**Small plug-in relay for control cabinets**

**Who and why**
- Panel builders use dozens per cabinet. A controller output switches two separate load circuits through each one.
- Replacement is by hand, without tools, with the supply off.

**What it does**
- Two changeover poles, break before make, each 10 A at 250 V AC or 30 V DC.
- Coil supply 24 V DC, at most 1 W including any indicator.
- Pulls in at 80% of rated voltage, also when warm from loaded running at 55 °C.
- Shows at the front whether the coil is powered and, separately, where the contacts really are.

**What it fits**
- Standard 14-way miniature socket, outer two columns only: eight blades 2.6 x 0.5 mm, projecting 6.4 mm, with an eye for soldered wires.
- Columns 13.2 mm apart. Rows, from 4.2 mm inside one short edge: normally closed, normally open (4.1 mm on), common (6.3 mm on), coil (6.35 mm on).
- Footprint within 28 x 21.5 mm. Flat front face 35 mm above the socket, under its hold-down clip.

**Limits**
- Mass at most 40 g.
- Survives 40 N on the case, plugging in and pulling out.
- Between poles, and from contacts to the coil side: 3 mm through air, 4 mm over surfaces. Tests: 2,000 V coil to contacts, 1,000 V across open contacts.
- Plastics that hold or enclose live metal: UL 94 V-0.
- IP40 when plugged in.

**Business**
- 2,000,000 a year.
- A cheap product, bought by the box; cost matters at every step.
- The maker is an ordinary components factory with casting, machining, moulding, presswork, winding and heading within reach, and the usual suppliers of plating, wire, electronics and fasteners.

---

**What the socket has already decided**

The socket fixes the footprint, the blades and the height, so the job is to pack a magnet and two 10 A switches into about 19 x 26 x 31 mm. Three things compete for that room: copper for 10 A, iron and winding for the pull, and 3 mm of air between them.

My first choice is which way the coil lies. Upright, with the armature at the front, it puts the contacts far from their blades. A 14.6 mm coil in a case 19.2 mm wide inside leaves 2.3 mm on each side, too little for a live strip that needs 3 mm, so the strips would all crowd into one end of the case. I lay the coil along the 28 mm side instead, parallel to the socket. The armature rocks over one end of it and carries two spring blades toward the socket. The contacts then sit 8.5 mm from the socket face, and each fixed terminal is one straight strip from contact to plug blade.

**Iron, copper and 24 volts**

The brief allows 1 W. This coil sits in a closed plastic case, so I hold the wire to about 7 A/mm². At 24 V that fixes the wire length: 24 / (0.0175 x 7) = 196 m. With a mean turn of 32.7 mm, that is 6,000 turns. In 0.075 mm wire they come to 777 ohms and take 30.9 mA, so 185 ampere-turns and 0.74 W. In the same winding space, 7,500 turns of 0.067 mm wire would take only 0.47 W, but their 148 ampere-turns are too few when hot: with the winding at 95 °C they would need about 21 V to pull in, and the brief gives them 19.2 V. The full 1 W would give 1.16 times the ampere-turns of my coil, but at 8.1 A/mm² and a third more heat.

The core is 4.5 mm with an 8 mm pole. Yoke (1.5 mm) and armature (1.2 mm) are stamped from soft steel and the core is cold headed. All three need a magnetic anneal before nickel plating. Riveting the core to the yoke also sizes it, so that it ends level with the yoke's hinge edge whatever the bend did. A pip 0.05 mm high on the pole stops the armature from sticking.

An extension spring pulls 2.4 N on a 3.1 mm tail, or 7.4 N·mm. Its anchor is a tongue bent out of the yoke, so bending the tongue trims the pull-in voltage.

**Ten amps onto a part that moves**

Each moving contact is double-faced and sits between a normally closed and a normally open contact, so break before make comes from the geometry. The armature swings 2.9 degrees, which is 0.88 mm at the contact. About 0.09 mm relaxes the blade, 0.55 mm crosses the gap, and some 0.23 mm is left as overtravel for force and wear.

The blade is 2.8 x 0.25 mm with 8.7 mm free. Its stiffness is 3EI/L³ = 2.3 N/mm, so the overtravel gives about 0.5 N at roughly 160 MPa. It also carries the current along 22 mm. Beryllium copper C17410 at 50% IACS makes that 1.1 milliohms and 0.11 W; phosphor bronze at about 15% would make over three times the heat.

I could run the blade on to the common terminal as one spring, but the armature would then have to bend that section on every stroke. A limp stranded lead of 0.5 mm² does it instead, soldered at both ends and gripped by its jacket in the base and in the carrier.

The carrier is moulded round both blades and staked to the armature. Its shield and skirts lengthen the path from live blade to iron. The contacts are solid silver rivets, cold headed. A copper-backed rivet would save silver but needs two wires joined in the header.

**Holding the blades, closing the case**

The terminals are stamped from 0.5 mm hard copper and silvered on the plug blade. Each has a shoulder against pulling out, barbs that centre it in its slot, and lugs staked from its edges against the push of plugging in. The common terminals' heads lie 2.2 mm deep in bosses, away from the catch windows.

Base, carrier and bobbin are 30% glass-filled PBT V-0, for stiffness next to warm copper. The cover is clear polycarbonate V-0, so a lamp shows through it without a separate lens. At this volume all are injection moulded, with half a degree of draft on the cover's long walls. Two side windows in the cover snap over barbs on the base, which saves screws and glue.

**Two signals at the front**

A green LED in series with 10 kilohms takes (24 - 2) / 10,000 = 2.2 mA. A lamp proves only that there is voltage, so position needs something driven by the contacts' own carrier. An orange nylon flag pivots there, 4.7 mm from a crossbar that slides on rails in the cover. Its tips are 22.5 mm from that bar, so a 0.52 mm stroke becomes about 2.5 mm. They drop from behind a ribbed strip into two clear panes.

The LED, resistor and diode are bought. A small circuit board could hold them, but the winding's ends need metal posts anyway, so four stamped tags in the bobbin take the wire ends and the component leads. They lie flat while the coil is wound and are folded up afterwards.

**Putting it together**

1. Rivet the fixed contacts to their terminals and solder the leads to the commons; press and stake all terminals in the base.
2. Press the tags into the bobbin, wind, connect the ends and tape. Rivet core, bobbin and yoke together.
3. Press the magnet into the base and stake it. Fold up the tags, weld the coil tags to their terminals, solder in the lamp parts.
4. Rivet the moving contacts to the blades and stake the carrier to the armature. Slip this rocker, nose down, between the fixed contacts; seat it on the yoke and hook the spring.
5. Solder the leads to the blades. Set the gaps by bending the fixed terminals.
6. Clip in the flag and snap on the cover.

**Where it stands against the brief**

- Socket, footprint and height: met at nominal size, with eight blades on the pattern, 28 x 21.4 mm and 35 mm. The 28 mm is the limit itself, so base and cover must be toleranced to the minus side there, +0/-0.2 mm; the model doesn't carry that yet.
- Break before make: met, with 0.55 mm of air to cross. Replacement without tools: met, it plugs in.
- Mass: met, about 30 g of the 40 g allowed.
- Coil power: met, 0.74 W plus 0.05 W for the lamp.
- Pull-in at 19.2 V: to be tested when hot. I estimate that about 100 ampere-turns are needed. That is 24 x 100 / 185 = 13 V cold. If the 0.47 W coil would run 40 K above the 55 °C air, this one runs 40 x 0.74 / 0.47 = 63 K above it, at 118 °C. Its resistance is then 1.38 times the cold value, and it pulls in at about 18 V. At 19.2 V it still has 100 ampere-turns with the winding at 140 °C. How warm the winding really runs, and its hot pull-in, must be measured. The estimate also assumes annealed iron, so the anneal must really be done. A weaker spring would add margin, but the closed contacts have only 7.4 / 17.2 / 2 = 0.22 N each, which is already light for 10 A.
- 10 A switching and temperature rise: to be tested. The lead runs at 20 A/mm², and solid silver must survive the loads, at only 0.22 N on the normally closed side. If they overheat or weld, the lead needs more copper and the contacts silver-nickel.
- Insulation: between poles met, with 13.2 - 4 = 9.2 mm against the 3 and 4 mm asked; to the coil side to be tested. The nearest fixed terminal is 3.3 mm from the armature through air. I estimate 4.1 mm over the carrier, which is little to spare; if moulded parts fall short, its shield must grow. The leads run against the coil, so their jackets must hold 2,000 V there, and need a rating for it. Both voltage tests are still to be run.
- Indicators: the lamp is met if the supply is the right way round; reversed, the relay works but the lamp stays dark. The flag is to be tested, because play at its pegs and rails is levered up too.
- 40 N: to be tested. It puts about 11 MPa on the cover's catches and, shared over eight blades, 23 MPa under the smallest shoulders. The 1.2 mm strip of cover behind each catch bends at up to 20 x 4.3 / 8 / 0.25 = 43 MPa, so the window's sharp corners must be rounded.
- V-0: the grades of base, cover, carrier, bobbin and flag have it, but only down to a rated thickness, to be checked against the clear cover's 1.1 mm and the 0.75 mm of the bobbin's tube; still to be confirmed for the coil tape and the leads' jackets.
- IP40: to be tested at the catch windows.
- Cost: not costed; the solid silver is the first thing to look at.

One more limit: the diode protects the LED only. The coil's turn-off current passes through the 10 kilohms and can raise about 310 V, so the controller output needs its own suppression. Whether the buyer's outputs have it is still to be asked; if not, a diode must go straight across the coil, which then fixes its polarity.

design.py (build123d, millimetres) builds the pieces and their assembly, and ends with product, the parts list, where each made piece names the folder of its shop programs. Its other words: bodies: what moves as one, the first standing still; joins: how the copies of a body hold; joints: a tree, each at 0 in the pose drawn; stops: copies that meet at the end of a range; loops: pins that close a linkage; followers: pushed along until they touch; springs: their two ends; order: each copy with the way it comes from, and how far; show: about six seconds of the product at work; stands: false if it is held, hung or bolted down; mounted: what a wall, door or bench holds; along: threaded on before the wire is fixed; flexes: a piece that bends as the hinge; in_place: wound, tied or threaded where it sits; yearly: how many are made in a year; spec: the ratings, loads, sizes and flows of such a product; turn: leaves its place by turning; tools: tool points with their payload; harnesses: wires and cables with their ends, holds and runs, cut to length. Part 1 of 2:

FILE: design.py
"""Miniature plug-in relay: two changeover poles for 10 A, a 24 V DC coil, a lamp and a flag."""
from math import cos, pi, radians, sin, sqrt, tan

from build123d import *


# Case: marked face at y = 0, socket face at y = LENGTH
WIDTH, HEIGHT, LENGTH, CORNER = 21.4, 28, 35, 0.9
MID = HEIGHT / 2
WALL, FACE_WALL, STEP, DRAFT = 1.1, 1.2, 0.1, 0.5
THIN = 0.9  # thickness of the bobbin's flanges and ears
MOUTH_Y, FLOOR_Y, SEAT_Y, BOSS_Y, BAND_Y = 33, 32, 30, 27.6, 7.2
SPIGOT_W, SPIGOT_H = WIDTH - 2 * WALL - 0.2, HEIGHT - 2 * WALL - 0.2
CATCH_Y, CATCH_L, CATCH_W, BARB = 31.8, 2.5, 4.3, 0.6
BARB_Y, LEAD_IN_X = CATCH_Y - 0.05, WIDTH / 2 - WALL + 0.05
RIB_PITCH, RIBS, RIB_Z = 0.5, 34, (20, 26.3)
PANE_X, PANE_Z, PANE = 6.5, 22, (3, 1.8)
GATE_X, GATE_Z, GATE_FIELD, GATE_SINK, GATE_D = 0.8, 8.2, (4.4, 3.5), 0.4, 1.2
RAIL_X, RAIL_T, RAIL_END, PAD_END, PAD_Z = 8.5, 0.7, 25.5, 6, (18.8, 21.2)

# Plug: the outer columns of the relay 14 blade pattern
PIN_W, PIN_T, PIN_L, COLUMN = 2.6, 0.5, 6.4, 6.6
SIDES = {1: 1, 2: -1}  # side 1 is the right one, with pins 1, 5, 9 and 13 (-); side 2 has 4, 8, 12 and 14 (+)
NC_Z = 23.8
NO_Z = NC_Z - 4.1
COMMON_Z = NO_Z - 6.3
COIL_PIN_Z = COMMON_Z - 6.35
LAP_Y, LAP_W = (29.8, FLOOR_Y), 3.2  # a common terminal's head lies sunk behind its boss, with the lead soldered under it
ROWS = (NC_Z, SEAT_Y), (NO_Z, SEAT_Y), (COMMON_Z, LAP_Y[1]), (COIL_PIN_Z, FLOOR_Y)  # each with the seat of its shoulder
EYE_Y, EYE_L, EYE_W = 4.3, 2.2, 1.1  # solder eye
GRIP, TOOTH, BITE, RELIEF = 2.6, 0.12, 0.04, (3.9, 1.2)  # barbs centre a terminal in its slot
SLOT_T, FUNNEL = PIN_T + 0.05, 0.3  # the slot clears the plated faces and has a flared mouth
LUG, NICK_L = (0.45, 0.5), 1  # lugs staked from its edges bear the push of plugging in
HEAD_W = 4
TAB_Y, TAB_H, TAB_R = (-8.6, -5.8), 2.5, 0.4  # upright tab of a coil terminal
BOSS, BOSS_Z, LEAD_D, LEAD_Z = (4.7, 3.8), COMMON_Z - 0.6, 1.9, COMMON_Z - 0.7
LEAD_HOLE = 1.2  # a pole's lead is hooked through an eye in its blade

# Magnet
YOKE_T, YOKE_R, YOKE_Z, FOOT_W = 1.5, 1.2, 2, 11
HINGE_Y, HINGE_Z, EAR_X, EAR_H, EAR_PLAY, YOKE_W = 9.3, 17.8, 6.2, 0.95, 0.15, 16
TONGUE_W, TONGUE_L, SOCKET_L, SPREAD, LEG_W = 8, 4.7, 3.6, 0.6, 14.4  # the tongue is staked behind the base
COIL_Y, COIL_R, TUBE_R, TAPE_T = 18.4, 7.25, 3.15, 0.05
COIL_VOLTS, TURNS, WIRE_D = 24, 6000, 0.075  # 777 ohms; 185 ampere-turns, of which about 100 pull in
COIL_OHMS = 17.5e-6 * TURNS * pi * (COIL_R + TUBE_R) / (pi * WIRE_D ** 2 / 4)
COIL_AMPS = round(COIL_VOLTS / COIL_OHMS, 4)
CORE_D, POLE_D, POLE_H, TAIL_D, UPSET = 4.5, 8, 1, 3, (4.2, 0.5)
CORE_HOLE, PIP_D, PIP_H = 3.1, 2, 0.05  # a pip on the pole keeps the residual gap
BOBBIN_Z, CRUSH = YOKE_Z + YOKE_T, 0.15  # end play of the bobbin, taken up by three studs that the pole crushes
CORE_L = HINGE_Z - PIP_H - POLE_H - BOBBIN_Z
BOBBIN_H = CORE_L - CRUSH
COIL_Z, COIL_H = BOBBIN_Z + THIN, BOBBIN_H - 2 * THIN
FLANGE, FLANGE_END, SKID_X, SKID_H, SKID_END, GUIDE_Y = 7.3, 9.8, 9.25, 2, 10.9, 27
WING_Y, NOTCH_Y = (1.5, 3.5), (5.6, 8.4)  # wing of the lower flange, and the notch behind it for the coil tag's foot
ARM_T, ARM_HEEL, SWING = 1.2, -1.7, 2.9  # armature and its stroke in degrees
POST_X, POST_Y, POST_D, POST_HEAD = 3.2, 3.9, 1.6, (2.6, 0.6)
POSTS, POST_HOLE = ((POST_X, POST_Y), (-POST_X, POST_Y)), POST_D + 0.1

# Return spring on two waisted tabs; the anchor is bent to set the pull-in voltage
SPRING_D, SPRING_WIRE, SPRING_ARM = 3.6, 0.4, 3.1
ANCHOR_Z, ANCHOR_L, ANCHOR_W, NECK = 8.4, 4.7, 2.2, 1.5
KNEE_Z, ROOT_Z, YOKE_BEND = BOBBIN_Z + YOKE_R, ANCHOR_Z - YOKE_R, radians(90) * (YOKE_R + 0.38 * YOKE_T)
WINDOW_X, WINDOW_Z = ANCHOR_W / 2 + 1.5, (ROOT_Z - 0.8, 15)
HOOK = (SPRING_D - SPRING_WIRE) / 2 - sqrt((SPRING_D / 2 - SPRING_WIRE) ** 2 - (NECK / 2) ** 2)
SPRING_Y, SPRING_Z = HINGE_Y - SPRING_ARM, ANCHOR_Z - HOOK
SPRING_L = round(HINGE_Z + ARM_T - SPRING_ARM * sin(radians(SWING)) + HOOK - SPRING_Z, 2)

# Contacts: gap 0.55 and overtravel 0.2, set by bending the fixed terminals before the cover goes on.
# Armature, carrier and blades are measured from the hinge edge.
CONTACT_Y, BUTTON_D, BUTTON_H, DOME = 26.5, 2.8, 0.7, 0.15
SHANK_D, RIVET_HOLE, CLINCH = 1.3, 1.35, (2, 0.3)
BLADE_T, BLADE_W, KEY_W, BLADE_TAIL, LEAD_Y = 0.25, 2.8, 3.4, -6, -4.7  # it is wider where it keys into the carrier
KINK_Y, KINK, KINK_R, PRELOAD = 9.2, 1.5, 2, 0.65  # the blade is set toward the NC contact
ROCKED = Location((0, HINGE_Y, HINGE_Z), (SWING, 0, 0))
BUTTON = (ROCKED.inverse() * Pos(0, CONTACT_Y, NC_Z - (PIN_T + BLADE_T) / 2 - 2 * BUTTON_H)).position
BLADE_Z = BUTTON.Z - (BUTTON.Y - KINK_Y) * tan(radians(KINK))
REACH = (BUTTON.Y - KINK_Y) / cos(radians(KINK)) - radians(KINK) * KINK_R
CARRIER_Y, CHEEK_Y, CHEEK_X, CHEEK_T = (-2.8, 8.7), (-1.1, 12.8), 8.1, 0.9
SHIELD_Y, SHIELD_Z, SKIRT_H = 14, 2.2, 1.2  # shield and skirt keep the blades 3 through air and 4 over plastic from the iron

# Flag
FLAG_W, FLAG_T, FLAG_TOP, FLAG_STEP, OPENING = 15.8, 0.8, 26.2, 0.5, 8.8
SIGHT_Y, SIGHT_PITCH, SIGHT = 22.4, 6.6, (2.3, 1.8)
TIP_Y, TIP_Z, STEP_Y, OPENING_Y = 1.7, 23.5, 8.4, 18.4
BAR_Y, BAR_Z, BAR_D, BAR_L = 24.2, 26, 1.4, 18.5
PEG_Y, PEG_Z, PEG_D, PLAY = 19.5, 22.7, 1, 0.15
PEG_SEAT = (ROCKED.inverse() * Pos(0, PEG_Y, PEG_Z)).position
FLAG_STOP = FLAG_TOP - FLAG_T - 0.1 - HINGE_Z - SHIELD_Y * sin(radians(SWING))

# Tags and lamp. The tags lie flat, below the winding room, while the coil is wound, and are folded up in the base.
TAG_T, TAG_R, TANG_W, TANG_L, COIL_TAG_Y, LAMP_TAG_Y = 0.4, 0.4, 5.2, 0.9, 24.7, 17.8
TAG_Z = BOBBIN_Z - TAG_T / 2
# A tag is measured from the flange's edge and from the middle of its tang; each path is the middle line of a finger, (out, up), but the heel's is (along the edge, up)
FOLD, WRAP_X, WRAP_W, COIL_POST, LAMP_POST = 0.6, 1.45, 0.6, -0.1, -0.5
PADDLE_X, PADDLE_Z, DIMPLE = 1.7, (3.6, 6), (3, 4.8)
PADDLE_Y = [LENGTH + y - COIL_TAG_Y for y in TAB_Y]
CURL_X, CURL_Y, CURL_W, HEEL_W = 1.6, -3.6, 1.9, 0.9
POST_PATH = (FOLD, 0), (1.05, 0), (WRAP_X, 1.1), (WRAP_X, 3.9)
ARM_PATH = (FOLD, 0), (1.05, 0), (PADDLE_X, 1.6), (PADDLE_X, PADDLE_Z[0] + 1)
CURL_PATH = (FOLD, 0), (CURL_X, 0), (CURL_X, 1.2), (0.75, 1.9), (1.15, 3)
HEEL_PATH = (CURL_Y, 0), (CURL_Y - 0.65, 0), (CURL_Y - 0.65, 1.5), (CURL_Y + 0.6, 1.5)
LED_X, LED_Y, LED_Z, LED_L, LED_PITCH, LEG_D = -6, 5.9, 6.6, 4.5, 2.54, 0.5
RESISTOR_X, RESISTOR_Y, RESISTOR_Z = 3.6, 7.7, 2.9
DIODE_X, DIODE_Y = -4.4, 5.5  # it carries the coil's turn-off spike past the LED
LEG_X, LEG_Z = FLANGE + CURL_X - (TAG_T + LEG_D) / 2 + 0.01, TAG_Z + 0.95  # where the lamp's legs lie in the tags' lugs
LEG_Y = LAMP_TAG_Y + CURL_Y - 0.3, LAMP_TAG_Y + CURL_Y + CURL_W


def across(y):
    """The plane at y that faces the marked face."""
    return Plane.XZ.offset(-y)


def profile(corners):
    """A face from its corners, (x, y) or (x, y, radius)."""
    with BuildSketch() as face:
        with BuildLine():
            Polyline([c[:2] for c in corners], close=True)
        make_face()
        for x, y, r in (c for c in corners if len(c) == 3):
            fillet(face.vertices().sort_by_distance((x, y, 0))[0], r)
    return face.sketch


def span(x0, x1, y0, y1, *radius):
    return profile([(x0, y0, *radius), (x1, y0, *radius), (x1, y1, *radius), (x0, y1, *radius)])


def flipped(corners):
    return [(-x, *rest) for x, *rest in reversed(corners)]


def both(half):
    return half + flipped(half)


def grip_end(seat_y):
    """Where a terminal's slot opens into its relief."""
    return min(seat_y + GRIP, LENGTH - 1.1)


def pin_side(seat_y):
    """One edge of a plug blade as stamped, from its shoulder over two barbs to its tip."""
    x, y = PIN_W / 2, seat_y - LENGTH
    return [(x, y), (x, y + 0.3), (x + TOOTH, y + 0.35), (x + TOOTH, y + 0.6), (x, y + 1),
            (x + TOOTH, y + 1.05), (x + TOOTH, y + 1.3), (x, y + 1.7), (x, PIN_L, 1)]


def flared_slot(start, end, z, height):
    """Side view of a slot in the base, with a lead-in at its mouth."""
    top = [(start, height / 2 + FUNNEL / 2), (start + FUNNEL, height / 2), (end, height / 2)]
    return profile([(y, z - h) for y, h in top] + [(y, z + h) for y, h in reversed(top)])


def middle_line(path):
    with BuildLine() as line:
        FilletPolyline(*path, radius=TAG_R + TAG_T / 2)
    return line.wire()


def finger(y, width, path):
    """A finger of a tag, in the flat."""
    tip = FOLD + middle_line(path).length
    return [(y + width / 2, FOLD), (y + width / 2, tip, 0.2), (y - width / 2, tip, 0.2), (y - width / 2, FOLD)]


def coil_tag_outline():
    """As stamped: tang, arm with its paddle, wrapping post, toe."""
    (front, rear), y = PADDLE_Y, TANG_W / 2
    neck, top = (FOLD + middle_line(ARM_PATH).length - ARM_PATH[-1][1] + z for z in PADDLE_Z)
    return (TANG[:-1] + [(y, neck), (rear, neck, 0.2), (rear, top, 0.2), (front, top, 0.5), (front, FOLD)]
            + finger(COIL_POST, WRAP_W, POST_PATH) + TOE)


def lamp_tag_outline():
    """As stamped: tang, wrapping post, lug, heel."""
    tip, inner = CURL_Y - middle_line(HEEL_PATH).length, FOLD - HEEL_W
    return (TANG[:-1] + [(TANG_W / 2, FOLD, 0.2)] + finger(LAMP_POST, WRAP_W, POST_PATH) + finger(CURL_Y + CURL_W / 2, CURL_W, CURL_PATH)
            + [(tip, FOLD, 0.2), (tip, inner, 0.2), (CURL_Y, inner), (CURL_Y, 0)])


def coil_terminal_outline(tab_end):
    """Flat of the right coil terminal, with its tab reaching to x = tab_end."""
    x, y, (front, rear) = HEAD_W / 2, FLOOR_Y - LENGTH, TAB_Y
    return ([(tab_end, front), (tab_end, rear), (0.7, rear, 0.25), (0.7, y - 1.5, 0.25), (x, y - 1.5, 0.25), (x, y, 0.25)]
            + both(pin_side(FLOOR_Y)) + [(-x, y, 0.25), (-x, rear, 0.4), (-0.6, rear, 0.6), (-0.6, front, 0.25)])


# Outlines of the stampings
RIVET_Y = CONTACT_Y - LENGTH
TAB_X = FLANGE + PADDLE_X - TAG_T / 2 - COLUMN - PIN_T - TAB_R
FIXED_OUTLINE = both([(HEAD_W / 2, RIVET_Y - 2, 1.2), (HEAD_W / 2, SEAT_Y - LENGTH, 0.25)] + pin_side(SEAT_Y))
COMMON_OUTLINE = both([(LAP_W / 2, LAP_Y[0] - LENGTH, 0.5), (LAP_W / 2, LAP_Y[1] - LENGTH)] + pin_side(LAP_Y[1]))
TANG = both([(-TANG_W / 2, 0), (-TANG_W / 2, -0.15), (-TANG_W / 2 - TOOTH, -0.2), (-TANG_W / 2, -0.55),
             (-TANG_W / 2, -TANG_L, 0.2)])  # its barbs cut into the bobbin
TOE = [(-0.9, FOLD), (-0.9, 1.2, 0.25), (-2.6, 1.7, 0.25), (-3.9, 1.7, 0.25), (-3.9, 0, 0.25)]
BLADE_ROOT = [(BLADE_W / 2, BLADE_TAIL, 0.8), (BLADE_W / 2, -1.2), (KEY_W / 2, -0.8), (KEY_W / 2, 7.2), (BLADE_W / 2, 7.6)]
BLADE_TIP = [(BLADE_W / 2, REACH - 3), (HEAD_W / 2, REACH - 2), (HEAD_W / 2, REACH + 2, 1)]
HOOK_TAB = [(ANCHOR_W / 2, -ANCHOR_L, 0.4), (ANCHOR_W / 2, -SPRING_ARM - 0.7), (NECK / 2, -SPRING_ARM - 0.5, 0.4),
            (NECK / 2, -SPRING_ARM + 0.5, 0.4), (ANCHOR_W / 2, -SPRING_ARM + 0.7)]
ARM_OUTLINE = both(HOOK_TAB + [(1.7, ARM_HEEL, 0.6), (EAR_X + 1, ARM_HEEL, 0.6), (EAR_X + 1, -EAR_PLAY), (EAR_X - EAR_PLAY, -EAR_PLAY),
                               (EAR_X - EAR_PLAY, YOKE_T + EAR_PLAY), (YOKE_W / 2, YOKE_T + EAR_PLAY), (YOKE_W / 2, 4.2, 0.6),
                               (POLE_D / 2, 8.6, 1), (POLE_D / 2, COIL_Y - HINGE_Y + POLE_D / 2, 2)])
YOKE_FOOT = [(TONGUE_W / 2, SEAT_Y + TONGUE_L, 0.6), (TONGUE_W / 2, SEAT_Y), (FOOT_W / 2, SEAT_Y, 0.5)]
YOKE_LEG = [(FOOT_W / 2, 5.1, 0.8), (LEG_W / 2, 6.5, 0.8), (LEG_W / 2, 14.5, 0.8), (YOKE_W / 2, 15.5, 0.8),
            (YOKE_W / 2, HINGE_Z + EAR_H, 0.3), (EAR_X, HINGE_Z + EAR_H, 0.3), (EAR_X, HINGE_Z)]


def make_cover():
    lean = tan(radians(DRAFT))
    with BuildPart() as flutes:
        with BuildSketch(Plane.XY.offset(RIB_Z[0])):
            with GridLocations(RIB_PITCH, 0, RIBS, 1):
                Polygon((-0.2, 0), (0.2, 0), (0, 0.15), align=None)
        extrude(amount=RIB_Z[1] - RIB_Z[0])
        with Locations((PANE_X, 0, PANE_Z), (-PANE_X, 0, PANE_Z)):  # clear panes for the flag's tips
            Box(PANE[0], 1, PANE[1], mode=Mode.SUBTRACT)

    def shell(start, end, inset, radius, mode=Mode.ADD):
        extrude(across(start) * span(inset - WIDTH / 2, WIDTH / 2 - inset, inset, HEIGHT - inset, radius), start - end, taper=DRAFT, mode=mode)

    band = (MOUTH_Y - BAND_Y) * lean + STEP
    roof = HEIGHT - band - BAND_Y * lean
    with BuildPart() as room:  # rounded inside corners behind the face
        shell(BAND_Y + 0.2, FACE_WALL, WALL + band, 0.7)
        fillet(room.faces().sort_by(Axis.Y)[0].edges(), FACE_WALL / 2)
    with BuildPart() as cover:
        shell(MOUTH_Y, BAND_Y, 0, CORNER)
        shell(BAND_Y, 0, band, CORNER - band + STEP)
        fillet(cover.faces().sort_by(Axis.Y)[0].edges(), 0.5)
        shell(MOUTH_Y, BAND_Y + 0.2, WALL, 0.4, Mode.SUBTRACT)
        add(room.part, mode=Mode.SUBTRACT)
        with BuildSketch(Plane.YZ):  # rounded brow over the ribs
            add(span(0, FACE_WALL, roof - FACE_WALL, HEIGHT))
            with Locations((FACE_WALL, roof - FACE_WALL)):
                Circle(FACE_WALL + 0.01, mode=Mode.SUBTRACT)
        extrude(amount=RIBS * RIB_PITCH / 2 + 0.5, both=True, mode=Mode.SUBTRACT)
        # Rails with ramped ends guide the flag's bar; with the short ribs they keep the armature on its hinge under shock
        rail_z = BAR_Z - BAR_D / 2 - 0.1
        for end, z, ramp in (RAIL_END, rail_z, 0.35), (PAD_END, PAD_Z[0], 0), (PAD_END, PAD_Z[1], 0):
            for side in 1, -1:
                for y, drop in (end, ramp), (end - 1, 0), (FACE_WALL, 0):
                    grow = (end - y) * lean
                    with BuildSketch(across(y)):
                        add(span(side * (RAIL_X - grow), side * (WIDTH / 2 - 0.8), z - RAIL_T - grow, z + grow - drop))
                loft(ruled=True)
        # Catch windows, each with a flared lead-in
        with BuildSketch(Plane.YZ):
            add(span(CATCH_Y - CATCH_L, CATCH_Y, MID - CATCH_W / 2, MID + CATCH_W / 2))
        extrude(amount=WIDTH, both=True, mode=Mode.SUBTRACT)
        with BuildSketch(Plane.YZ):
            add(profile([(CATCH_Y - CATCH_L, MID - 2.7), (MOUTH_Y, MID - 3.5), (MOUTH_Y, MID + 3.5), (CATCH_Y - CATCH_L, MID + 2.7)]))
        extrude(amount=LEAD_IN_X, both=True, mode=Mode.SUBTRACT)
        # Sunken field with the gate pip, beside the lamp
        with BuildSketch(across(FACE_WALL)):
            with Locations((GATE_X, GATE_Z)):
                RectangleRounded(GATE_FIELD[0] + 1, GATE_FIELD[1] + 1, 0.5)
        extrude(amount=-GATE_SINK / 2)
        with BuildSketch(across(0)):
            with Locations((GATE_X, GATE_Z)):
                Rectangle(*GATE_FIELD)
        extrude(amount=-GATE_SINK, taper=30, mode=Mode.SUBTRACT)
        with BuildSketch(across(GATE_SINK)):
            with Locations((GATE_X, GATE_Z)):
                Circle(GATE_D / 2)
        extrude(amount=GATE_SINK)
        add(flutes.part, mode=Mode.SUBTRACT)
    return cover.part


def make_base():
    x, low, high = SPIGOT_W / 2, MID - SPIGOT_H / 2, MID + SPIGOT_H / 2
    with BuildPart() as base:
        with BuildSketch(across(LENGTH)):  # flange, notched under the catches
            add(span(-WIDTH / 2, WIDTH / 2, 0, HEIGHT, CORNER))
            with Locations((x + 1, MID), (-x - 1, MID)):
                Rectangle(2, 6.8, mode=Mode.SUBTRACT)
        extrude(amount=LENGTH - MOUTH_Y)
        with BuildSketch(across(MOUTH_Y)):  # spigot
            add(span(-x, x, low, high, 0.6))
        extrude(amount=MOUTH_Y - FLOOR_Y)
        with BuildSketch(across(FLOOR_Y)):  # seats of the NC row, the NO and common rows, and the yoke
            add(span(0.2 - x, x - 0.2, 22.4, high - 0.3, 0.5))
            add(span(-x, x, 10, 20.8, 0.5))
            add(profile(both([(x, low, 0.6), (x, BOBBIN_Z, 0.6), (FOOT_W / 2, BOBBIN_Z, 0.5), (FOOT_W / 2, BOBBIN_Z + 1.6, 0.6)])))
        extrude(amount=FLOOR_Y - SEAT_Y, taper=DRAFT)
        with BuildSketch(across(SEAT_Y)):  # bosses of the common terminals
            with Locations((COLUMN, BOSS_Z), (-COLUMN, BOSS_Z)):
                RectangleRounded(*BOSS, 0.4)
        extrude(amount=SEAT_Y - BOSS_Y, taper=DRAFT)
        with BuildSketch(across(BOSS_Y)):  # their pockets grip the leads' jackets and keep live metal from the catch windows
            with Locations((COLUMN, LEAD_Z), (-COLUMN, LEAD_Z)):
                Circle(LEAD_D / 2)
            with Locations((COLUMN, COMMON_Z), (-COLUMN, COMMON_Z)):
                Rectangle(LAP_W + 0.15, SLOT_T + FUNNEL + 0.1)
        extrude(amount=BOSS_Y - LAP_Y[1], taper=DRAFT, mode=Mode.SUBTRACT)
        with BuildSketch(across(SEAT_Y)):  # guides beside the yoke's foot
            add(span(FOOT_W / 2 + 0.05, x - 0.2, low + 0.1, BOBBIN_Z - TAG_T - THIN - 0.05, 0.3))
            mirror(about=Plane.YZ)
        extrude(amount=SEAT_Y - GUIDE_Y, taper=DRAFT)
        with BuildSketch(across(FLOOR_Y)):  # wall between the poles
            add(span(-0.6, 0.6, 17.2, NC_Z + 0.4))
        extrude(amount=8.5, taper=1)
        with BuildSketch(Plane.XY.offset(MID)):  # barbs
            add(profile([(x - 0.1, SEAT_Y), (x + BARB, BARB_Y - 0.3), (x + BARB, BARB_Y), (x - 0.1, BARB_Y)]))
            mirror(about=Plane.YZ)
        extrude(amount=CATCH_W / 2 - 0.15, both=True)
        with BuildSketch(across(SEAT_Y)):  # ejector pads
            with Locations((7.5, 25.3), (-7.5, 25.3)):
                Circle(0.7)
        extrude(amount=-0.1, mode=Mode.SUBTRACT)
        with BuildSketch(Plane.YZ):  # socket for the yoke's tongue
            add(flared_slot(SEAT_Y, SEAT_Y + SOCKET_L, YOKE_Z + YOKE_T / 2, YOKE_T - 0.02))
        extrude(amount=TONGUE_W / 2 - BITE, both=True, mode=Mode.SUBTRACT)
        with BuildSketch(across(LENGTH)):  # room to stake it
            with Locations((0, YOKE_Z + YOKE_T / 2)):
                Rectangle(TONGUE_W + 2 * SPREAD + 0.8, YOKE_T + 0.6)
        extrude(amount=LENGTH - SEAT_Y - SOCKET_L, taper=1, mode=Mode.SUBTRACT)
        # Terminal slots, relieved toward the socket face
        for z, seat in ROWS:
            with BuildSketch(Plane.YZ.offset(COLUMN), Plane.YZ.offset(-COLUMN)):
                add(flared_slot(seat, grip_end(seat), z, SLOT_T))
            extrude(amount=PIN_W / 2 + TOOTH - BITE, both=True, mode=Mode.SUBTRACT)
            with BuildSketch(across(LENGTH)):
                with Locations((COLUMN, z), (-COLUMN, z)):
                    Rectangle(*RELIEF)
            extrude(amount=LENGTH - grip_end(seat), taper=1, mode=Mode.SUBTRACT)
        with BuildSketch(across(LENGTH)):  # coring, which also lengthens the creepage
            add(span(-3.6, 3.6, 23.6, 25.4, 0.4))
            add(span(-3.6, 3.6, 11.8, 19.4, 0.4))
            add(span(-8, 8, 15.4, 17.8, 0.4))
        extrude(amount=3, taper=1, mode=Mode.SUBTRACT)
    return base.part


def terminal(outline, seat_y, staked, hole=None):
    x, y, (out, length) = PIN_W / 2, grip_end(seat_y) - LENGTH, LUG
    lug = [(x, y), (x + out, y), (x, y + length)]
    nick = [(x - out * length / NICK_L, y + length + 0.25), (x, y + length), (x, y + length + NICK_L)]
    with BuildPart() as strip:
        with BuildSketch():
            add(profile(outline))
            with Locations((0, EYE_Y)):
                SlotOverall(EYE_L, EYE_W, rotation=90, mode=Mode.SUBTRACT)
            if hole:
                with Locations((0, hole[1])):
                    Circle(hole[0] / 2, mode=Mode.SUBTRACT)
            if staked:
                add([profile(lug), profile(flipped(lug))])
                add([profile(nick), profile(flipped(nick))], mode=Mode.SUBTRACT)
        extrude(amount=PIN_T / 2, both=True)
    return strip.part


def make_fixed_terminal(staked=True):
    return terminal(FIXED_OUTLINE, SEAT_Y, staked, (RIVET_HOLE, RIVET_Y))


def make_common_terminal(staked=True):
    return terminal(COMMON_OUTLINE, LAP_Y[1], staked)


def make_right_coil_terminal(staked=True):
    knee = PIN_T / 2 + TAB_R
    with BuildPart() as strip:
        add(terminal(coil_terminal_outline(TAB_X), FLOOR_Y, staked))
        with BuildSketch(Plane.XY.offset(knee)) as section:
            add(span(TAB_X + TAB_R, TAB_X + TAB_R + PIN_T, *TAB_Y))
        revolve(axis=Axis((TAB_X, 0, knee), (0, 1, 0)), revolution_arc=90)
        extrude(section.sketch, amount=TAB_H - PIN_T - TAB_R)
    return strip.part


def make_left_coil_terminal(staked=True):
    return mirror(make_right_coil_terminal(staked), about=Plane.YZ)


def button():
    """The domed head of a contact rivet."""
    r = BUTTON_D / 2
    with BuildPart() as head:
        with BuildSketch(Plane.XZ):
            with BuildLine():
                Polyline((0, BUTTON_H), (0, 0), (r, 0), (r, BUTTON_H - DOME))
                TangentArc((0, BUTTON_H), (r, BUTTON_H - DOME), tangent=(1, 0))
            make_face()
        revolve(axis=Axis.Z)
    return head.part


def rod(d, z0, z1, at=((0, 0),)):
    with BuildPart() as rods:
        with BuildSketch(Plane.XY.offset(z0)):
            with Locations(*at):
                Circle(d / 2)
        extrude(amount=z1 - z0)
    return rods.part


def make_fixed_contact():
    with BuildPart() as contact:
        add(button())
        add(rod(SHANK_D, -PIN_T, 0))
        add(rod(CLINCH[0], -PIN_T - CLINCH[1], -PIN_T))
    return contact.part


def make_moving_contact():
    with BuildPart() as contact:
        add(button())
        add(rod(SHANK_D, -BLADE_T, 0))
        with Locations(Location((0, 0, -BLADE_T), (180, 0, 0))):  # the second head is upset in a cupped anvil
            add(button())
    return contact.part


# The middle plane of a blade beyond its kink
KINKED = Pos(0, KINK_Y, KINK_R + BLADE_T / 2) * Rot(KINK, 0, 0) * Pos(0, 0, -KINK_R - BLADE_T / 2)


def make_contact_spring():
    with BuildPart() as blade:
        with BuildSketch():
            add(profile(both(BLADE_ROOT + [(BLADE_W / 2, KINK_Y)])))
            with Locations((0, LEAD_Y)):
                Circle(LEAD_HOLE / 2, mode=Mode.SUBTRACT)
        extrude(amount=BLADE_T / 2, both=True)
        revolve(blade.faces().sort_by(Axis.Y)[-1], Axis((0, KINK_Y, KINK_R + BLADE_T / 2), (1, 0, 0)), KINK)
        with BuildSketch(Plane(KINKED)):
            add(profile(both([(BLADE_W / 2, 0)] + BLADE_TIP)))
            with Locations((0, REACH)):
                Circle(RIVET_HOLE / 2, mode=Mode.SUBTRACT)
        extrude(amount=BLADE_T / 2, both=True)
    return blade.part


def make_armature():
    with BuildPart() as armature:
        with BuildSketch():
            add(profile(ARM_OUTLINE))
            with Locations(*POSTS):
                Circle(POST_HOLE / 2, mode=Mode.SUBTRACT)
        extrude(amount=ARM_T)
    return armature.part


def make_carrier(staked=True):
    (rear, front), (heel, toe), outer = CARRIER_Y, CHEEK_Y, CHEEK_X + CHEEK_T
    body = profile(both([(2.2, heel), (2.2, rear), (outer - 0.1, rear), (outer - 0.1, heel), (outer, heel),
                         (outer, toe), (CHEEK_X, toe), (CHEEK_X, front)]))
    upper = profile(both([(1.5, 1.2), (1.5, 3.4), (CHEEK_X, 3.4), (CHEEK_X, heel), (outer, heel),
                          (outer, toe), (CHEEK_X, toe), (CHEEK_X, front)]))
    deck, top, clip = 4.2, 5.7, LEAD_D / 2 + 0.8
    with BuildPart() as carrier:
        with BuildSketch(Plane.XY.offset(ARM_T)):
            add(body)
        extrude(amount=deck - ARM_T)
        with BuildSketch(Plane.XY.offset(deck)):  # cross block and cheeks
            add(upper)
        extrude(amount=top - deck)
        for x in CHEEK_X, -outer:  # shock stop above the hinge, apron beside the armature
            with BuildSketch(Plane.YZ.offset(x)):
                add(profile([(0, top), (3, top), (2.2, top + 0.35), (0.4, top + 0.35)]))
                add(profile([(6, ARM_T), (7.8, 0.1), (toe, 0.1), (toe, ARM_T)]))
            extrude(amount=CHEEK_T)
        with BuildSketch(Plane.XY.offset(ARM_T)):  # shield between the blades and the armature
            add(profile(both([(CHEEK_X, front), (CHEEK_X, toe), (5.5, SHIELD_Y)])))
        extrude(amount=SHIELD_Z - ARM_T)
        with BuildSketch(Plane.XY.offset(SHIELD_Z)):  # post that stops the flag from falling outward
            with Locations((0, SHIELD_Y - 0.9)):
                Rectangle(1.2, 1.6)
        extrude(amount=FLAG_STOP - SHIELD_Z, taper=1)
        with BuildSketch(Plane.XY.offset(ARM_T)):  # skirts behind the armature
            add(span(2.2, outer - 0.1, rear, ARM_HEEL - PLAY))
            mirror(about=Plane.YZ)
        extrude(amount=-ARM_T - SKIRT_H, taper=DRAFT)
        with BuildSketch():  # clips that grip the leads' jackets
            with Locations((COLUMN, LEAD_Y), (-COLUMN, LEAD_Y)):
                add(profile(both([(clip, -clip, 1), (clip, rear + 0.2 - LEAD_Y)])))
                Circle(LEAD_D / 2, mode=Mode.SUBTRACT)
                add(profile(both([(0.8, -clip), (0.5, 0)])), mode=Mode.SUBTRACT)
        extrude(amount=-SKIRT_H)
        with BuildSketch(Plane.XY.offset(top)):  # coring
            with Locations((0, 6)):
                Circle(1.3)
        extrude(amount=-2, taper=5, mode=Mode.SUBTRACT)
        with BuildSketch(Plane.XY.offset(ARM_T)):  # coring between the blades
            with Locations((0, 1.1), (0, 6.6)):
                RectangleRounded(7.2, 2.4, 0.5)
        extrude(amount=1.6, taper=2, mode=Mode.SUBTRACT)
        with BuildSketch(Plane.YZ):  # bearings of the flag
            with Locations((PEG_SEAT.Y, PEG_SEAT.Z)):
                Circle((PEG_D + PLAY) / 2)
        extrude(amount=outer, both=True, mode=Mode.SUBTRACT)
        with BuildSketch(across(PEG_SEAT.Y)):  # ramps that lead its pegs in
            add(profile(both([(CHEEK_X, top - 0.65), (CHEEK_X + 0.45, top)])))
        extrude(amount=0.7, both=True, mode=Mode.SUBTRACT)
        add(rod(POST_D, 0, ARM_T, POSTS))  # posts, heat-staked under the armature
        head_d, head_h = POST_HEAD
        add(rod(head_d, -head_h, 0, POSTS) if staked else rod(POST_D, -head_h * (head_d / POST_D) ** 2, 0, POSTS))
        with Locations((COLUMN, 0, BLADE_Z), (-COLUMN, 0, BLADE_Z)):
            add(make_contact_spring(), mode=Mode.SUBTRACT)
    return carrier.part


def make_yoke(staked=True):
    inner, x, seat, end = HINGE_Y + YOKE_T, TONGUE_W / 2, SEAT_Y + SOCKET_L, SEAT_Y + TONGUE_L
    spread = [(x - 1.7, end), (x - 1, end - 0.8), (x - 0.3, end), (x, end), (x + SPREAD, seat + 0.5), (x + SPREAD, seat), (x, seat)]
    foot = spread + YOKE_FOOT[1:] if staked else YOKE_FOOT
    with BuildPart() as yoke:
        with BuildSketch(across(inner)):  # leg, with the window that the anchor is bent out of
            add(profile(both([(FOOT_W / 2, KNEE_Z)] + YOKE_LEG)))
            add(span(-WINDOW_X, WINDOW_X, *WINDOW_Z, 0.6), mode=Mode.SUBTRACT)
            add(span(-ANCHOR_W / 2, ANCHOR_W / 2, KNEE_Z, ROOT_Z))
        extrude(amount=YOKE_T)
        for width, y, z in (FOOT_W, inner + YOKE_R, KNEE_Z), (ANCHOR_W, HINGE_Y - YOKE_R, ROOT_Z):  # bends
            with BuildSketch(Plane.XY.offset(z)):
                add(span(-width / 2, width / 2, HINGE_Y, inner))
            revolve(axis=Axis((0, y, z), (1, 0, 0)), revolution_arc=90)
        with BuildSketch(Plane.XY.offset(YOKE_Z)):  # foot
            add(profile(both(foot + [(FOOT_W / 2, inner + YOKE_R)])))
            with Locations((0, COIL_Y)):
                Circle(CORE_HOLE / 2, mode=Mode.SUBTRACT)
        with BuildSketch(Plane(Pos(0, HINGE_Y, ANCHOR_Z))):  # spring anchor
            add(profile(both(HOOK_TAB + [(ANCHOR_W / 2, -YOKE_R)])))
        extrude(amount=YOKE_T)
    return yoke.part


def make_core(neck=CORE_L):
    with BuildPart() as core:
        add(rod(POLE_D, neck, neck + POLE_H))
        chamfer(core.edges().sort_by(Axis.Z)[-1], 0.2)
        add(rod(PIP_D, neck, neck + POLE_H + PIP_H))
        add(rod(CORE_D, 0, neck))
        add(rod(TAIL_D, -YOKE_T, 0))
        add(rod(UPSET[0], -YOKE_T - UPSET[1], -YOKE_T))
    return core.part


def make_bobbin():
    top, crown, slot_x = BOBBIN_H, 10 * tan(radians(DRAFT)), FLANGE - TANG_L
    shoulder = LAMP_TAG_Y + CURL_Y + 0.1 - COIL_Y
    flange = profile(both([(slot_x, -FLANGE, 1), (slot_x, shoulder), (FLANGE, shoulder), (FLANGE, -0.7), (SKID_X, WING_Y[0], 1), (SKID_X, WING_Y[1]),
                           (slot_x, NOTCH_Y[0]), (slot_x, NOTCH_Y[1]), (FLANGE, NOTCH_Y[1]), (FLANGE, FLANGE_END, 0.4)]))
    with BuildPart() as bobbin:
        with BuildSketch():  # flanges
            add(flange)
        with BuildSketch(Plane.XY.offset(top - THIN)):
            RectangleRounded(17.8, 2 * FLANGE, 0.9)
        extrude(amount=THIN)
        with BuildSketch(Plane.XZ):  # draft on the winding faces; the wings slope, to lead the wire in
            add(profile([(0, THIN), (FLANGE + FOLD, THIN - crown), (10, THIN / 2), (10, top - THIN + crown), (0, top - THIN)]))
            mirror(about=Plane.YZ)
        extrude(amount=FLANGE_END, both=True, mode=Mode.SUBTRACT)
        with BuildSketch(Plane.YZ):  # groove that leads the winding's start and finish out under the tape
            with Locations((TUBE_R, THIN)):
                add(profile(both([(0.15, -0.25), (0.4, 0)])))
        extrude(amount=SKID_X, both=True, mode=Mode.SUBTRACT)
        with BuildSketch(Plane.YZ):  # room for the yoke's bend
            add(profile([(-FLANGE, 0), (0.9 - FLANGE, 0), (-FLANGE, 0.45)]))
        extrude(amount=FOOT_W / 2 + 0.05, both=True, mode=Mode.SUBTRACT)
        for end, depth in (GUIDE_Y - 0.2 - COIL_Y, SKID_H), (SKID_END, TAG_T + THIN):  # skids astride the yoke, ears over the base's guides
            with BuildSketch():
                add(span(FOOT_W / 2 + 0.1, SKID_X, 0.5 - FLANGE, end, 0.6))
                mirror(about=Plane.YZ)
            extrude(amount=depth, dir=(0, 0, -1))
        with BuildSketch():  # ledges for the tags, and slots for their tangs
            add(span(slot_x, SKID_X + 1, -FLANGE, SKID_END))
            add(flange, mode=Mode.SUBTRACT)
            add(span(FLANGE, SKID_X + 1, -FLANGE, SKID_END))
            with Locations((SKID_X, COIL_TAG_Y - COIL_Y), (SKID_X, LAMP_TAG_Y - COIL_Y)):
                Rectangle(2 * (SKID_X - slot_x), TANG_W + 2 * (TOOTH - BITE))
            mirror(about=Plane.YZ)
        extrude(amount=TAG_T, dir=(0, 0, -1), mode=Mode.SUBTRACT)
        add(rod(2 * TUBE_R, 0, top))
        with BuildSketch():
            Circle(CORE_D / 2 + 0.15)
        extrude(amount=top, taper=DRAFT, mode=Mode.SUBTRACT)
        with BuildSketch(Plane.XY.offset(top)):  # lead-in for the core
            Circle(CORE_D / 2 + FUNNEL)
        extrude(amount=-FUNNEL, taper=45, mode=Mode.SUBTRACT)
        with BuildSketch(Plane.XY.offset(top)):  # crush studs
            with PolarLocations(3.2, 3, start_angle=30):
                Circle(0.35)
        extrude(amount=CRUSH + BITE)
    return bobbin.part


def tube(outer, inner, height):
    with BuildPart() as ring:
        with BuildSketch():
            Circle(outer)
            Circle(inner, mode=Mode.SUBTRACT)
        extrude(amount=height)
    return ring.part


def make_winding():
    return tube(COIL_R, TUBE_R, COIL_H)


def make_coil_tape():
    return tube(COIL_R + TAPE_T, COIL_R, COIL_H)


def make_return_spring():
    return tube(SPRING_D / 2, SPRING_D / 2 - SPRING_WIRE, SPRING_L)


def make_flag():
    under, low = FLAG_TOP - FLAG_T, FLAG_TOP - FLAG_STEP
    with BuildPart() as flag:
        with BuildSketch(Plane.YZ):  # plate, stepped arms and tips
            add(profile([(TIP_Y, TIP_Z), (TIP_Y + FLAG_T, TIP_Z), (TIP_Y + FLAG_T, low - FLAG_T, 0.2), (STEP_Y - 0.5, low - FLAG_T), (STEP_Y + 0.3, under),
                         (BAR_Y, under), (BAR_Y, FLAG_TOP), (STEP_Y, FLAG_TOP), (STEP_Y - 0.8, low), (TIP_Y, low, 0.4)]))
            add(span(BAR_Y - BAR_D / 2, BAR_Y, BAR_Z - BAR_D / 2, BAR_Z + BAR_D / 2))
        extrude(amount=FLAG_W / 2, both=True)
        with BuildSketch(Plane.YZ):  # crossbar, whose ends run on the cover's rails
            with Locations((BAR_Y, BAR_Z)):
                Circle(BAR_D / 2)
        extrude(amount=BAR_L / 2, both=True)
        for end in 0, -1:
            chamfer(flag.faces().sort_by(Axis.X)[end].edges(), 0.25)
        with Locations((0, BAR_Y, BAR_Z + BAR_D / 2)):  # between its ends it stands clear of the roof
            Box(FLAG_W, 2 * BAR_D, 2 * PLAY, mode=Mode.SUBTRACT)
        with BuildSketch(Plane.XY.offset(FLAG_TOP)):
            add(span(-OPENING / 2, OPENING / 2, 0, OPENING_Y))
            with Locations((0, SIGHT_Y)), GridLocations(SIGHT_PITCH, 0, 2, 1):
                Rectangle(*SIGHT)
        extrude(amount=TIP_Z - FLAG_TOP, mode=Mode.SUBTRACT)
        add(rod(1.4, FLAG_TOP - 0.15, FLAG_TOP, [(0, SIGHT_Y)]), mode=Mode.SUBTRACT)
        for side in 1, -1:  # legs, whose pegs clip into the carrier
            with BuildSketch(Plane.YZ.offset(side * FLAG_W / 2)):
                add(profile([(PEG_Y - 0.8, under), (PEG_Y - 0.8, PEG_Z - 0.7, 0.6), (PEG_Y + 1, PEG_Z - 0.7, 0.6), (23, 24.3), (23.3, under)]))
            extrude(amount=-side * FLAG_T)
            with BuildSketch(Plane.YZ.offset(side * FLAG_W / 2)):
                with Locations((PEG_Y, PEG_Z)):
                    Circle(PEG_D / 2)
            extrude(amount=side * FLAG_T)
            chamfer(flag.faces().sort_by_distance((side * (FLAG_W / 2 + FLAG_T), PEG_Y, PEG_Z))[0].edges(), 0.25)
    return flag.part


def tag_foot(outline):
    """What stays flat of a tag."""
    with BuildPart() as foot:
        with BuildSketch(Plane.YX):
            add(profile(outline))
            add(span(CURL_Y, TANG_W, -TANG_L, FOLD), mode=Mode.INTERSECT)
        extrude(amount=TAG_T / 2, both=True)
    return foot.part


def folded(plane, width, path):
    """A finger of a tag, folded along its path."""
    line = middle_line(path)
    with BuildPart() as strip:
        with BuildSketch(plane):
            trace(line, TAG_T)
        extrude(amount=width / 2, both=True)
        tip = strip.faces().sort_by_distance(plane.from_local_coords(path[-1]))[0]
        fillet(tip.edges().sort_by(SortBy.LENGTH)[:2], 0.2)
    return strip.part


def make_right_coil_tag():
    (front, rear), (neck, top), arm_w = PADDLE_Y, PADDLE_Z, TANG_W / 2 - PADDLE_Y[0]
    face = Plane.YZ.offset(PADDLE_X + TAG_T / 2)
    with BuildPart() as strip:
        add(tag_foot(coil_tag_outline()))
        with BuildSketch(Plane.YX):  # the toe lies under the flange's wing
            add(profile(TOE + TANG[:1]))
        extrude(amount=TAG_T / 2, both=True)
        add(folded(across(COIL_POST), WRAP_W, POST_PATH))
        add(folded(across(front + arm_w / 2), arm_w, ARM_PATH))  # the arm sweeps out round the coil terminal's tab
        with BuildSketch(face):
            add(profile([(front, neck), (rear, neck, 0.2), (rear, top, 0.2), (front, top, 0.5)]))
        extrude(amount=-TAG_T)
        with BuildSketch(face):  # dent of the spot weld's electrode
            with Locations(DIMPLE):
                Circle(0.5)
        extrude(amount=-0.1, taper=45, mode=Mode.SUBTRACT)
    return strip.part


def make_left_coil_tag():
    return mirror(make_right_coil_tag(), about=Plane.YZ)


def make_right_lamp_tag():
    with BuildPart() as strip:
        add(tag_foot(lamp_tag_outline()))
        add(folded(across(LAMP_POST), WRAP_W, POST_PATH))
        add(folded(across(CURL_Y + CURL_W / 2), CURL_W, CURL_PATH))  # the lug is folded over the lamp's leg, and its tip flares
        add(folded(Plane.YZ.offset(FOLD - HEEL_W / 2), HEEL_W, HEEL_PATH))  # the heel keeps the leg off the winding
    return strip.part


def make_left_lamp_tag():
    return mirror(make_right_lamp_tag(), about=Plane.YZ)


def leg(*points):
    """A formed component lead."""
    with BuildPart() as wire:
        with BuildLine() as path:
            FilletPolyline(*points, radius=1.5 * LEG_D)
        with BuildSketch(Plane(points[0], z_dir=Vector(points[1]) - Vector(points[0]))):
            Circle(LEG_D / 2)
        sweep(path=path.wire())
    return wire.part


def make_led():
    x, tag_x = LED_PITCH / 2, -LEG_X - LED_X
    lap_y, lap_z = RESISTOR_Y + LEG_D - 0.01 - LED_Y, RESISTOR_Z - LED_Z
    with BuildPart() as led:
        with BuildSketch():
            add(profile([(0, 0), (0, -LED_L), (1.5, -LED_L, 1.4), (1.5, -1), (1.9, -1), (1.9, 0)]))
        revolve(axis=Axis.Y)
        add(leg((-x, -0.5, 0), (-x, 2.1, 0), (tag_x, 3.4, LEG_Z - LED_Z), (tag_x, LEG_Y[1] - LED_Y, LEG_Z - LED_Z)))  # anode
        add(leg((x, -0.5, 0), (x, lap_y, 0), (x, lap_y, lap_z), (x + 3.8, lap_y, lap_z)))  # cathode
    return led.part


def make_resistor():
    x = LEG_X - RESISTOR_X
    with BuildPart() as resistor:
        Cylinder(1.15, 6.3, rotation=(0, 90, 0))
        fillet(resistor.edges().filter_by(GeomType.CIRCLE), 0.6)
        add(leg((-6.4, 0, 0), (x + 0.3, 0, 0), *[(x, y - RESISTOR_Y, LEG_Z - RESISTOR_Z) for y in LEG_Y]))
    return resistor.part


def make_diode():
    x, rise, lap_y = 0.15 - LEG_X - DIODE_X, LEG_Z - LEG_D - 0.01 - RESISTOR_Z, RESISTOR_Y - LEG_D + 0.01 - DIODE_Y
    with BuildPart() as diode:
        Cylinder(0.85, 3.8, rotation=(0, 90, 0))  # DO-35
        fillet(diode.edges().filter_by(GeomType.CIRCLE), 0.3)
        add(leg((-1, 0, 0), (x, 0, 0), (x, 5, rise), (x, LEG_Y[1] - DIODE_Y, rise)))  # cathode, on the LED's anode tag
        add(leg((1, 0, 0), (4.4, 0, 0), (4.4, lap_y, 0), (1.6, lap_y, 0)))  # anode, in one joint with the resistor and the LED's cathode
    return diode.part

if __name__ == "__main__":
    fixed_terminal, common_terminal, blade = make_fixed_terminal(), make_common_terminal(), make_contact_spring()
    fixed_contact, moving_contact = make_fixed_contact(), make_moving_contact()
    columns = COLUMN, -COLUMN
    fixed_seats = [Location((x, CONTACT_Y, z), (turn, 0, 0)) for z, turn in ((NC_Z - PIN_T / 2, 180), (NO_Z + PIN_T / 2, 0)) for x in columns]
    moving_seats = [ROCKED * Location((x, 0, BLADE_Z)) * KINKED * Location((0, REACH, BLADE_T / 2)) for x in columns]
    assembly = Compound(children=[
        Location() * make_base(),  # Base-1
        Location() * make_cover(),  # Cover-1
        *[Location((x, LENGTH, z)) * fixed_terminal for z in (NC_Z, NO_Z) for x in columns],  # Fixed terminal
        *[seat * fixed_contact for seat in fixed_seats],  # Fixed contact
        *[Location((x, LENGTH, COMMON_Z)) * common_terminal for x in columns],  # Common terminal
        Location((COLUMN, LENGTH, COIL_PIN_Z)) * make_right_coil_terminal(),  # Right coil terminal-1
        Location((-COLUMN, LENGTH, COIL_PIN_Z)) * make_left_coil_terminal(),  # Left coil terminal-1
        Location() * make_yoke(),  # Yoke-1
        Location((0, COIL_Y, BOBBIN_Z)) * make_core(),  # Core-1
        Location((0, COIL_Y, BOBBIN_Z)) * make_bobbin(),  # Bobbin-1
        Location((0, COIL_Y, COIL_Z)) * make_winding(),  # Winding-1
        Location((0, COIL_Y, COIL_Z)) * make_coil_tape(),  # Coil tape-1
        Location((FLANGE, COIL_TAG_Y, TAG_Z)) * make_right_coil_tag(),  # Right coil tag-1
        Location((-FLANGE, COIL_TAG_Y, TAG_Z)) * make_left_coil_tag(),  # Left coil tag-1
        Location((FLANGE, LAMP_TAG_Y, TAG_Z)) * make_right_lamp_tag(),  # Right lamp tag-1
        Location((-FLANGE, LAMP_TAG_Y, TAG_Z)) * make_left_lamp_tag(),  # Left lamp tag-1
        ROCKED * make_armature(),  # Armature-1
        ROCKED * make_carrier(),  # Carrier-1
        *[ROCKED * Location((x, 0, BLADE_Z)) * blade for x in columns],  # Contact spring
        *[seat * moving_contact for seat in moving_seats],  # Moving contact
        Location((0, SPRING_Y, SPRING_Z)) * make_return_spring(),  # Return spring-1
        Location() * make_flag(),  # Flag-1
        Location((LED_X, LED_Y, LED_Z)) * make_led(),  # LED-1
        Location((RESISTOR_X, RESISTOR_Y, RESISTOR_Z)) * make_resistor(),  # Resistor-1
        Location((DIODE_X, DIODE_Y, RESISTOR_Z)) * make_diode(),  # Diode-1
    ])


def pole_lead(n, s):
    """The limp lead from a common terminal round the coil and through the carrier's clip to its blade's tail."""
    clip, tail = ((ROCKED * Pos(s * COLUMN, LEAD_Y, z)).position for z in (-SKIRT_H / 2, BLADE_Z - BLADE_T / 2))
    down = list((clip - tail).normalized())
    return {"name": f"Pole {n} lead", "after": f"Common terminal-{n}",  # it is soldered on before the terminal is pressed in
            "ends": {"common": {"on": f"Common terminal-{n}", "by": "solder", "at": [s * COLUMN, LAP_Y[0] + 1, COMMON_Z - PIN_T / 2], "out": FRONT},
                     "blade": {"on": f"Contact spring-{n}", "by": "solder", "at": list(tail), "out": down, "after": "Return spring-1"}},
            "holds": {"boss": {"by": "Base-1", "at": [s * COLUMN, BOSS_Y + 0.2, LEAD_Z], "along": [0, -1, -0.2]},
                      "clip": {"by": "Carrier-1", "at": list(clip), "along": down, "after": "Return spring-1"}},
            "runs": [["common", 2, "boss", 28.3, [s * 8.3, 18, 10.9], [s * 8.3, 9.5, 10.2], [s * 7.2, 5, 13.5], "clip", 2.6, "blade"]],
            "wires": [[f"COM{n}", "common.1", "blade.1", "AWG20 silicone flex white", 10]]}  # 100 strands of 0.08


def coil_end(n, s):
    """One end of the winding, wrapped round the coil tag's post and led on, slack, to the lamp tag's; both wraps are dip soldered."""
    x, z, post_y = s * (FLANGE + WRAP_X), BOBBIN_Z + 1.8, COIL_TAG_Y + COIL_POST
    coil_tag, lamp_tag = COIL_TAGS[n - 1], LAMP_TAGS[n - 1]
    return {"name": f"Coil end {n}", "after": "Winding-1",
            "ends": {"coil": {"on": "Winding-1", "by": "lead", "at": [s * sqrt(COIL_R ** 2 - TUBE_R ** 2), COIL_Y + TUBE_R, COIL_Z + 0.1],
                              "out": [s * 0.65, 0.7, 0.35]},
                     "post": {"on": coil_tag, "by": "solder", "at": [x - s * TAG_T / 2, post_y + 0.2, z], "out": [-s * 0.4, -0.9, -0.1]},
                     "onward": {"on": coil_tag, "by": "solder", "at": [x, post_y - WRAP_W / 2, z + 0.7], "out": [0, -1, -0.5]},
                     "lamp": {"on": lamp_tag, "by": "solder", "at": [x, LAMP_TAG_Y + LAMP_POST + WRAP_W / 2, z + 0.7], "out": [0, 1, -0.5]}},
            "runs": [{"via": ["coil", 2, "post"], "dressed": True}, ["onward", 5.1, "lamp"]],
            "wires": [[f"A{n}", "coil.1", "post.1", "AWG40 orange", COIL_AMPS], [f"A{n}", "onward.1", "lamp.1", "AWG40 orange", 0.002]]}  # enamelled wire and its wraps


def made(name, material, finish, **more):
    return {name: {"folder": name.lower().replace(" ", "_"), "material": material, "finish": finish, **more}}


def pair(name):
    return [f"{name}-{n}" for n in SIDES]


UP, DOWN, FRONT = [0, 0, 1], [0, 0, -1], [0, -1, 0]
COIL_TERMINALS = ["Right coil terminal-1", "Left coil terminal-1"]
COIL_TAGS, LAMP_TAGS = ["Right coil tag-1", "Left coil tag-1"], ["Right lamp tag-1", "Left lamp tag-1"]
TERMINALS = [f"Fixed terminal-{n}" for n in range(1, 5)] + pair("Common terminal") + COIL_TERMINALS

product = {
    "name": "Plug-in relay, two changeover poles, 24 V DC coil",
    "yearly": 2000000,
    "pieces": {
        **made("Base", "PBT-GF30 V0", "black plastic"),
        **made("Cover", "PC V0", "clear"),
        **made("Fixed terminal", "copper ETP", "copper", set=True),  # all terminals are hard-rolled strip, bare inside the case and silvered on their plug blades
        **made("Common terminal", "copper ETP", "copper", set=True),
        **made("Right coil terminal", "copper ETP", "copper", set=True),
        **made("Left coil terminal", "copper ETP", "copper", set=True),
        **made("Fixed contact", "fine silver", "silver", set=True),
        **made("Moving contact", "fine silver", "silver", set=True),
        **made("Contact spring", "beryllium copper", "copper", flexible=True),  # C17410, mill hardened, 50% IACS, bare
        **made("Yoke", "steel DC01", "nickel", set=True),  # yoke, armature and core are magnetically annealed before plating
        **made("Armature", "steel DC01", "nickel"),
        **made("Core", "cold-heading steel C10C", "nickel", set=True),
        **made("Bobbin", "PBT-GF30 V0", "#e8e6d8 plastic"),
        **made("Winding", "copper winding", "copper"),
        **made("Coil tape", "insulation winding", "white plastic"),
        **made("Right coil tag", "copper ETP", "copper", set=True),  # the tags are of bare half-hard strip
        **made("Left coil tag", "copper ETP", "copper", set=True),
        **made("Right lamp tag", "copper ETP", "copper", set=True),
        **made("Left lamp tag", "copper ETP", "copper", set=True),
        **made("Carrier", "PBT-GF30 V0", "black plastic", set=True),
        **made("Return spring", "stainless steel 304", "stainless steel"),
        **made("Flag", "PA6 V0", "#f0552d plastic"),
        "LED": {"bought": "green 3 mm LED 2 V 20 mA, leads cropped and formed", "material": "cast epoxy", "finish": "#35c93a plastic", "grams": 0.15},
        "Resistor": {"bought": "axial film resistor 10 kohm 0.25 W, leads cropped and formed", "material": "ceramic Al2O3", "finish": "#c9bfae paint", "grams": 0.15},
        "Diode": {"bought": "1N4148 diode DO-35 100 V 200 mA, leads cropped and formed", "finish": "#c9b8aa paint", "grams": 0.1},
    },
    "bodies": {"frame": ["Base-1"],
               "armature": ["Armature-1", "Carrier-1", *pair("Contact spring")],
               **{f"contact {n}": [f"Moving contact-{n}"] for n in SIDES},
               "flag": ["Flag-1"]},
    "joins": [
        *[[t, "Base-1", how] for t in TERMINALS + ["Yoke-1"] for how in ("press", "stake")],
        *[[f"Fixed contact-{n}", f"Fixed terminal-{n}", "stake"] for n in range(1, 5)],
        *[[f"Moving contact-{n}", f"Contact spring-{n}", "stake"] for n in SIDES],
        *[["Carrier-1", b, "overmould"] for b in pair("Contact spring")],
        *[[t, "Bobbin-1", "press"] for t in COIL_TAGS + LAMP_TAGS],
        *[[a, b, "weld"] for a, b in zip(COIL_TAGS, COIL_TERMINALS)],  # folded home onto the tabs, one resistance spot weld each
        ["Carrier-1", "Armature-1", "stake"], ["Core-1", "Yoke-1", "stake"],
        ["Winding-1", "Bobbin-1", "linked"], ["Coil tape-1", "Winding-1", "glue"],
        ["Resistor-1", "Right lamp tag-1", "solder"], ["LED-1", "Left lamp tag-1", "solder"], ["LED-1", "Resistor-1", "solder"],
        ["Diode-1", "Left lamp tag-1", "solder"], ["Diode-1", "Resistor-1", "solder"],
        ["Cover-1", "Base-1", "snap"], ["Flag-1", "Carrier-1", "snap"]],
    "joints": [
        {"name": "armature", "type": "hinge", "on": "frame", "moves": "armature", "at": [0, HINGE_Y, HINGE_Z], "axis": [-1, 0, 0], "range": [0, SWING]},
        {"name": "flag", "type": "hinge", "on": "armature", "moves": "flag", "at": [0, PEG_Y, PEG_Z], "axis": [1, 0, 0], "range": [0, 10]},
        # Each blade bends along its free length
        *[{"name": f"overtravel {n}", "type": "hinge", "on": "armature", "moves": f"contact {n}", "flexes": f"Contact spring-{n}",
           "at": list((ROCKED * Pos(s * COLUMN, KINK_Y, BLADE_Z)).position), "axis": [1, 0, 0], "range": [0, 3]} for n, s in SIDES.items()]],
    "loops": [{"between": ["frame", "flag"], "type": "slot", "at": [0, BAR_Y, BAR_Z], "axis": [1, 0, 0], "along": [0, 1, 0]}],
    "followers": [{"joint": f"overtravel {n}", "between": [f"Moving contact-{n}", f"Fixed contact-{n + 2}"], "toward": -1} for n in SIDES],
    "stops": [{"joint": "armature", "at": 0, "between": ["Moving contact-1", "Fixed contact-1"]},
              {"joint": "armature", "at": SWING, "between": ["Armature-1", "Core-1"]}],
    "springs": [{"copy": "Return spring-1", "from": ["frame", [0, SPRING_Y, SPRING_Z]], "to": ["armature", [0, SPRING_Y, SPRING_Z + SPRING_L]]}],
    "harnesses": [wiring(n, s) for wiring in (pole_lead, coil_end) for n, s in SIDES.items()],
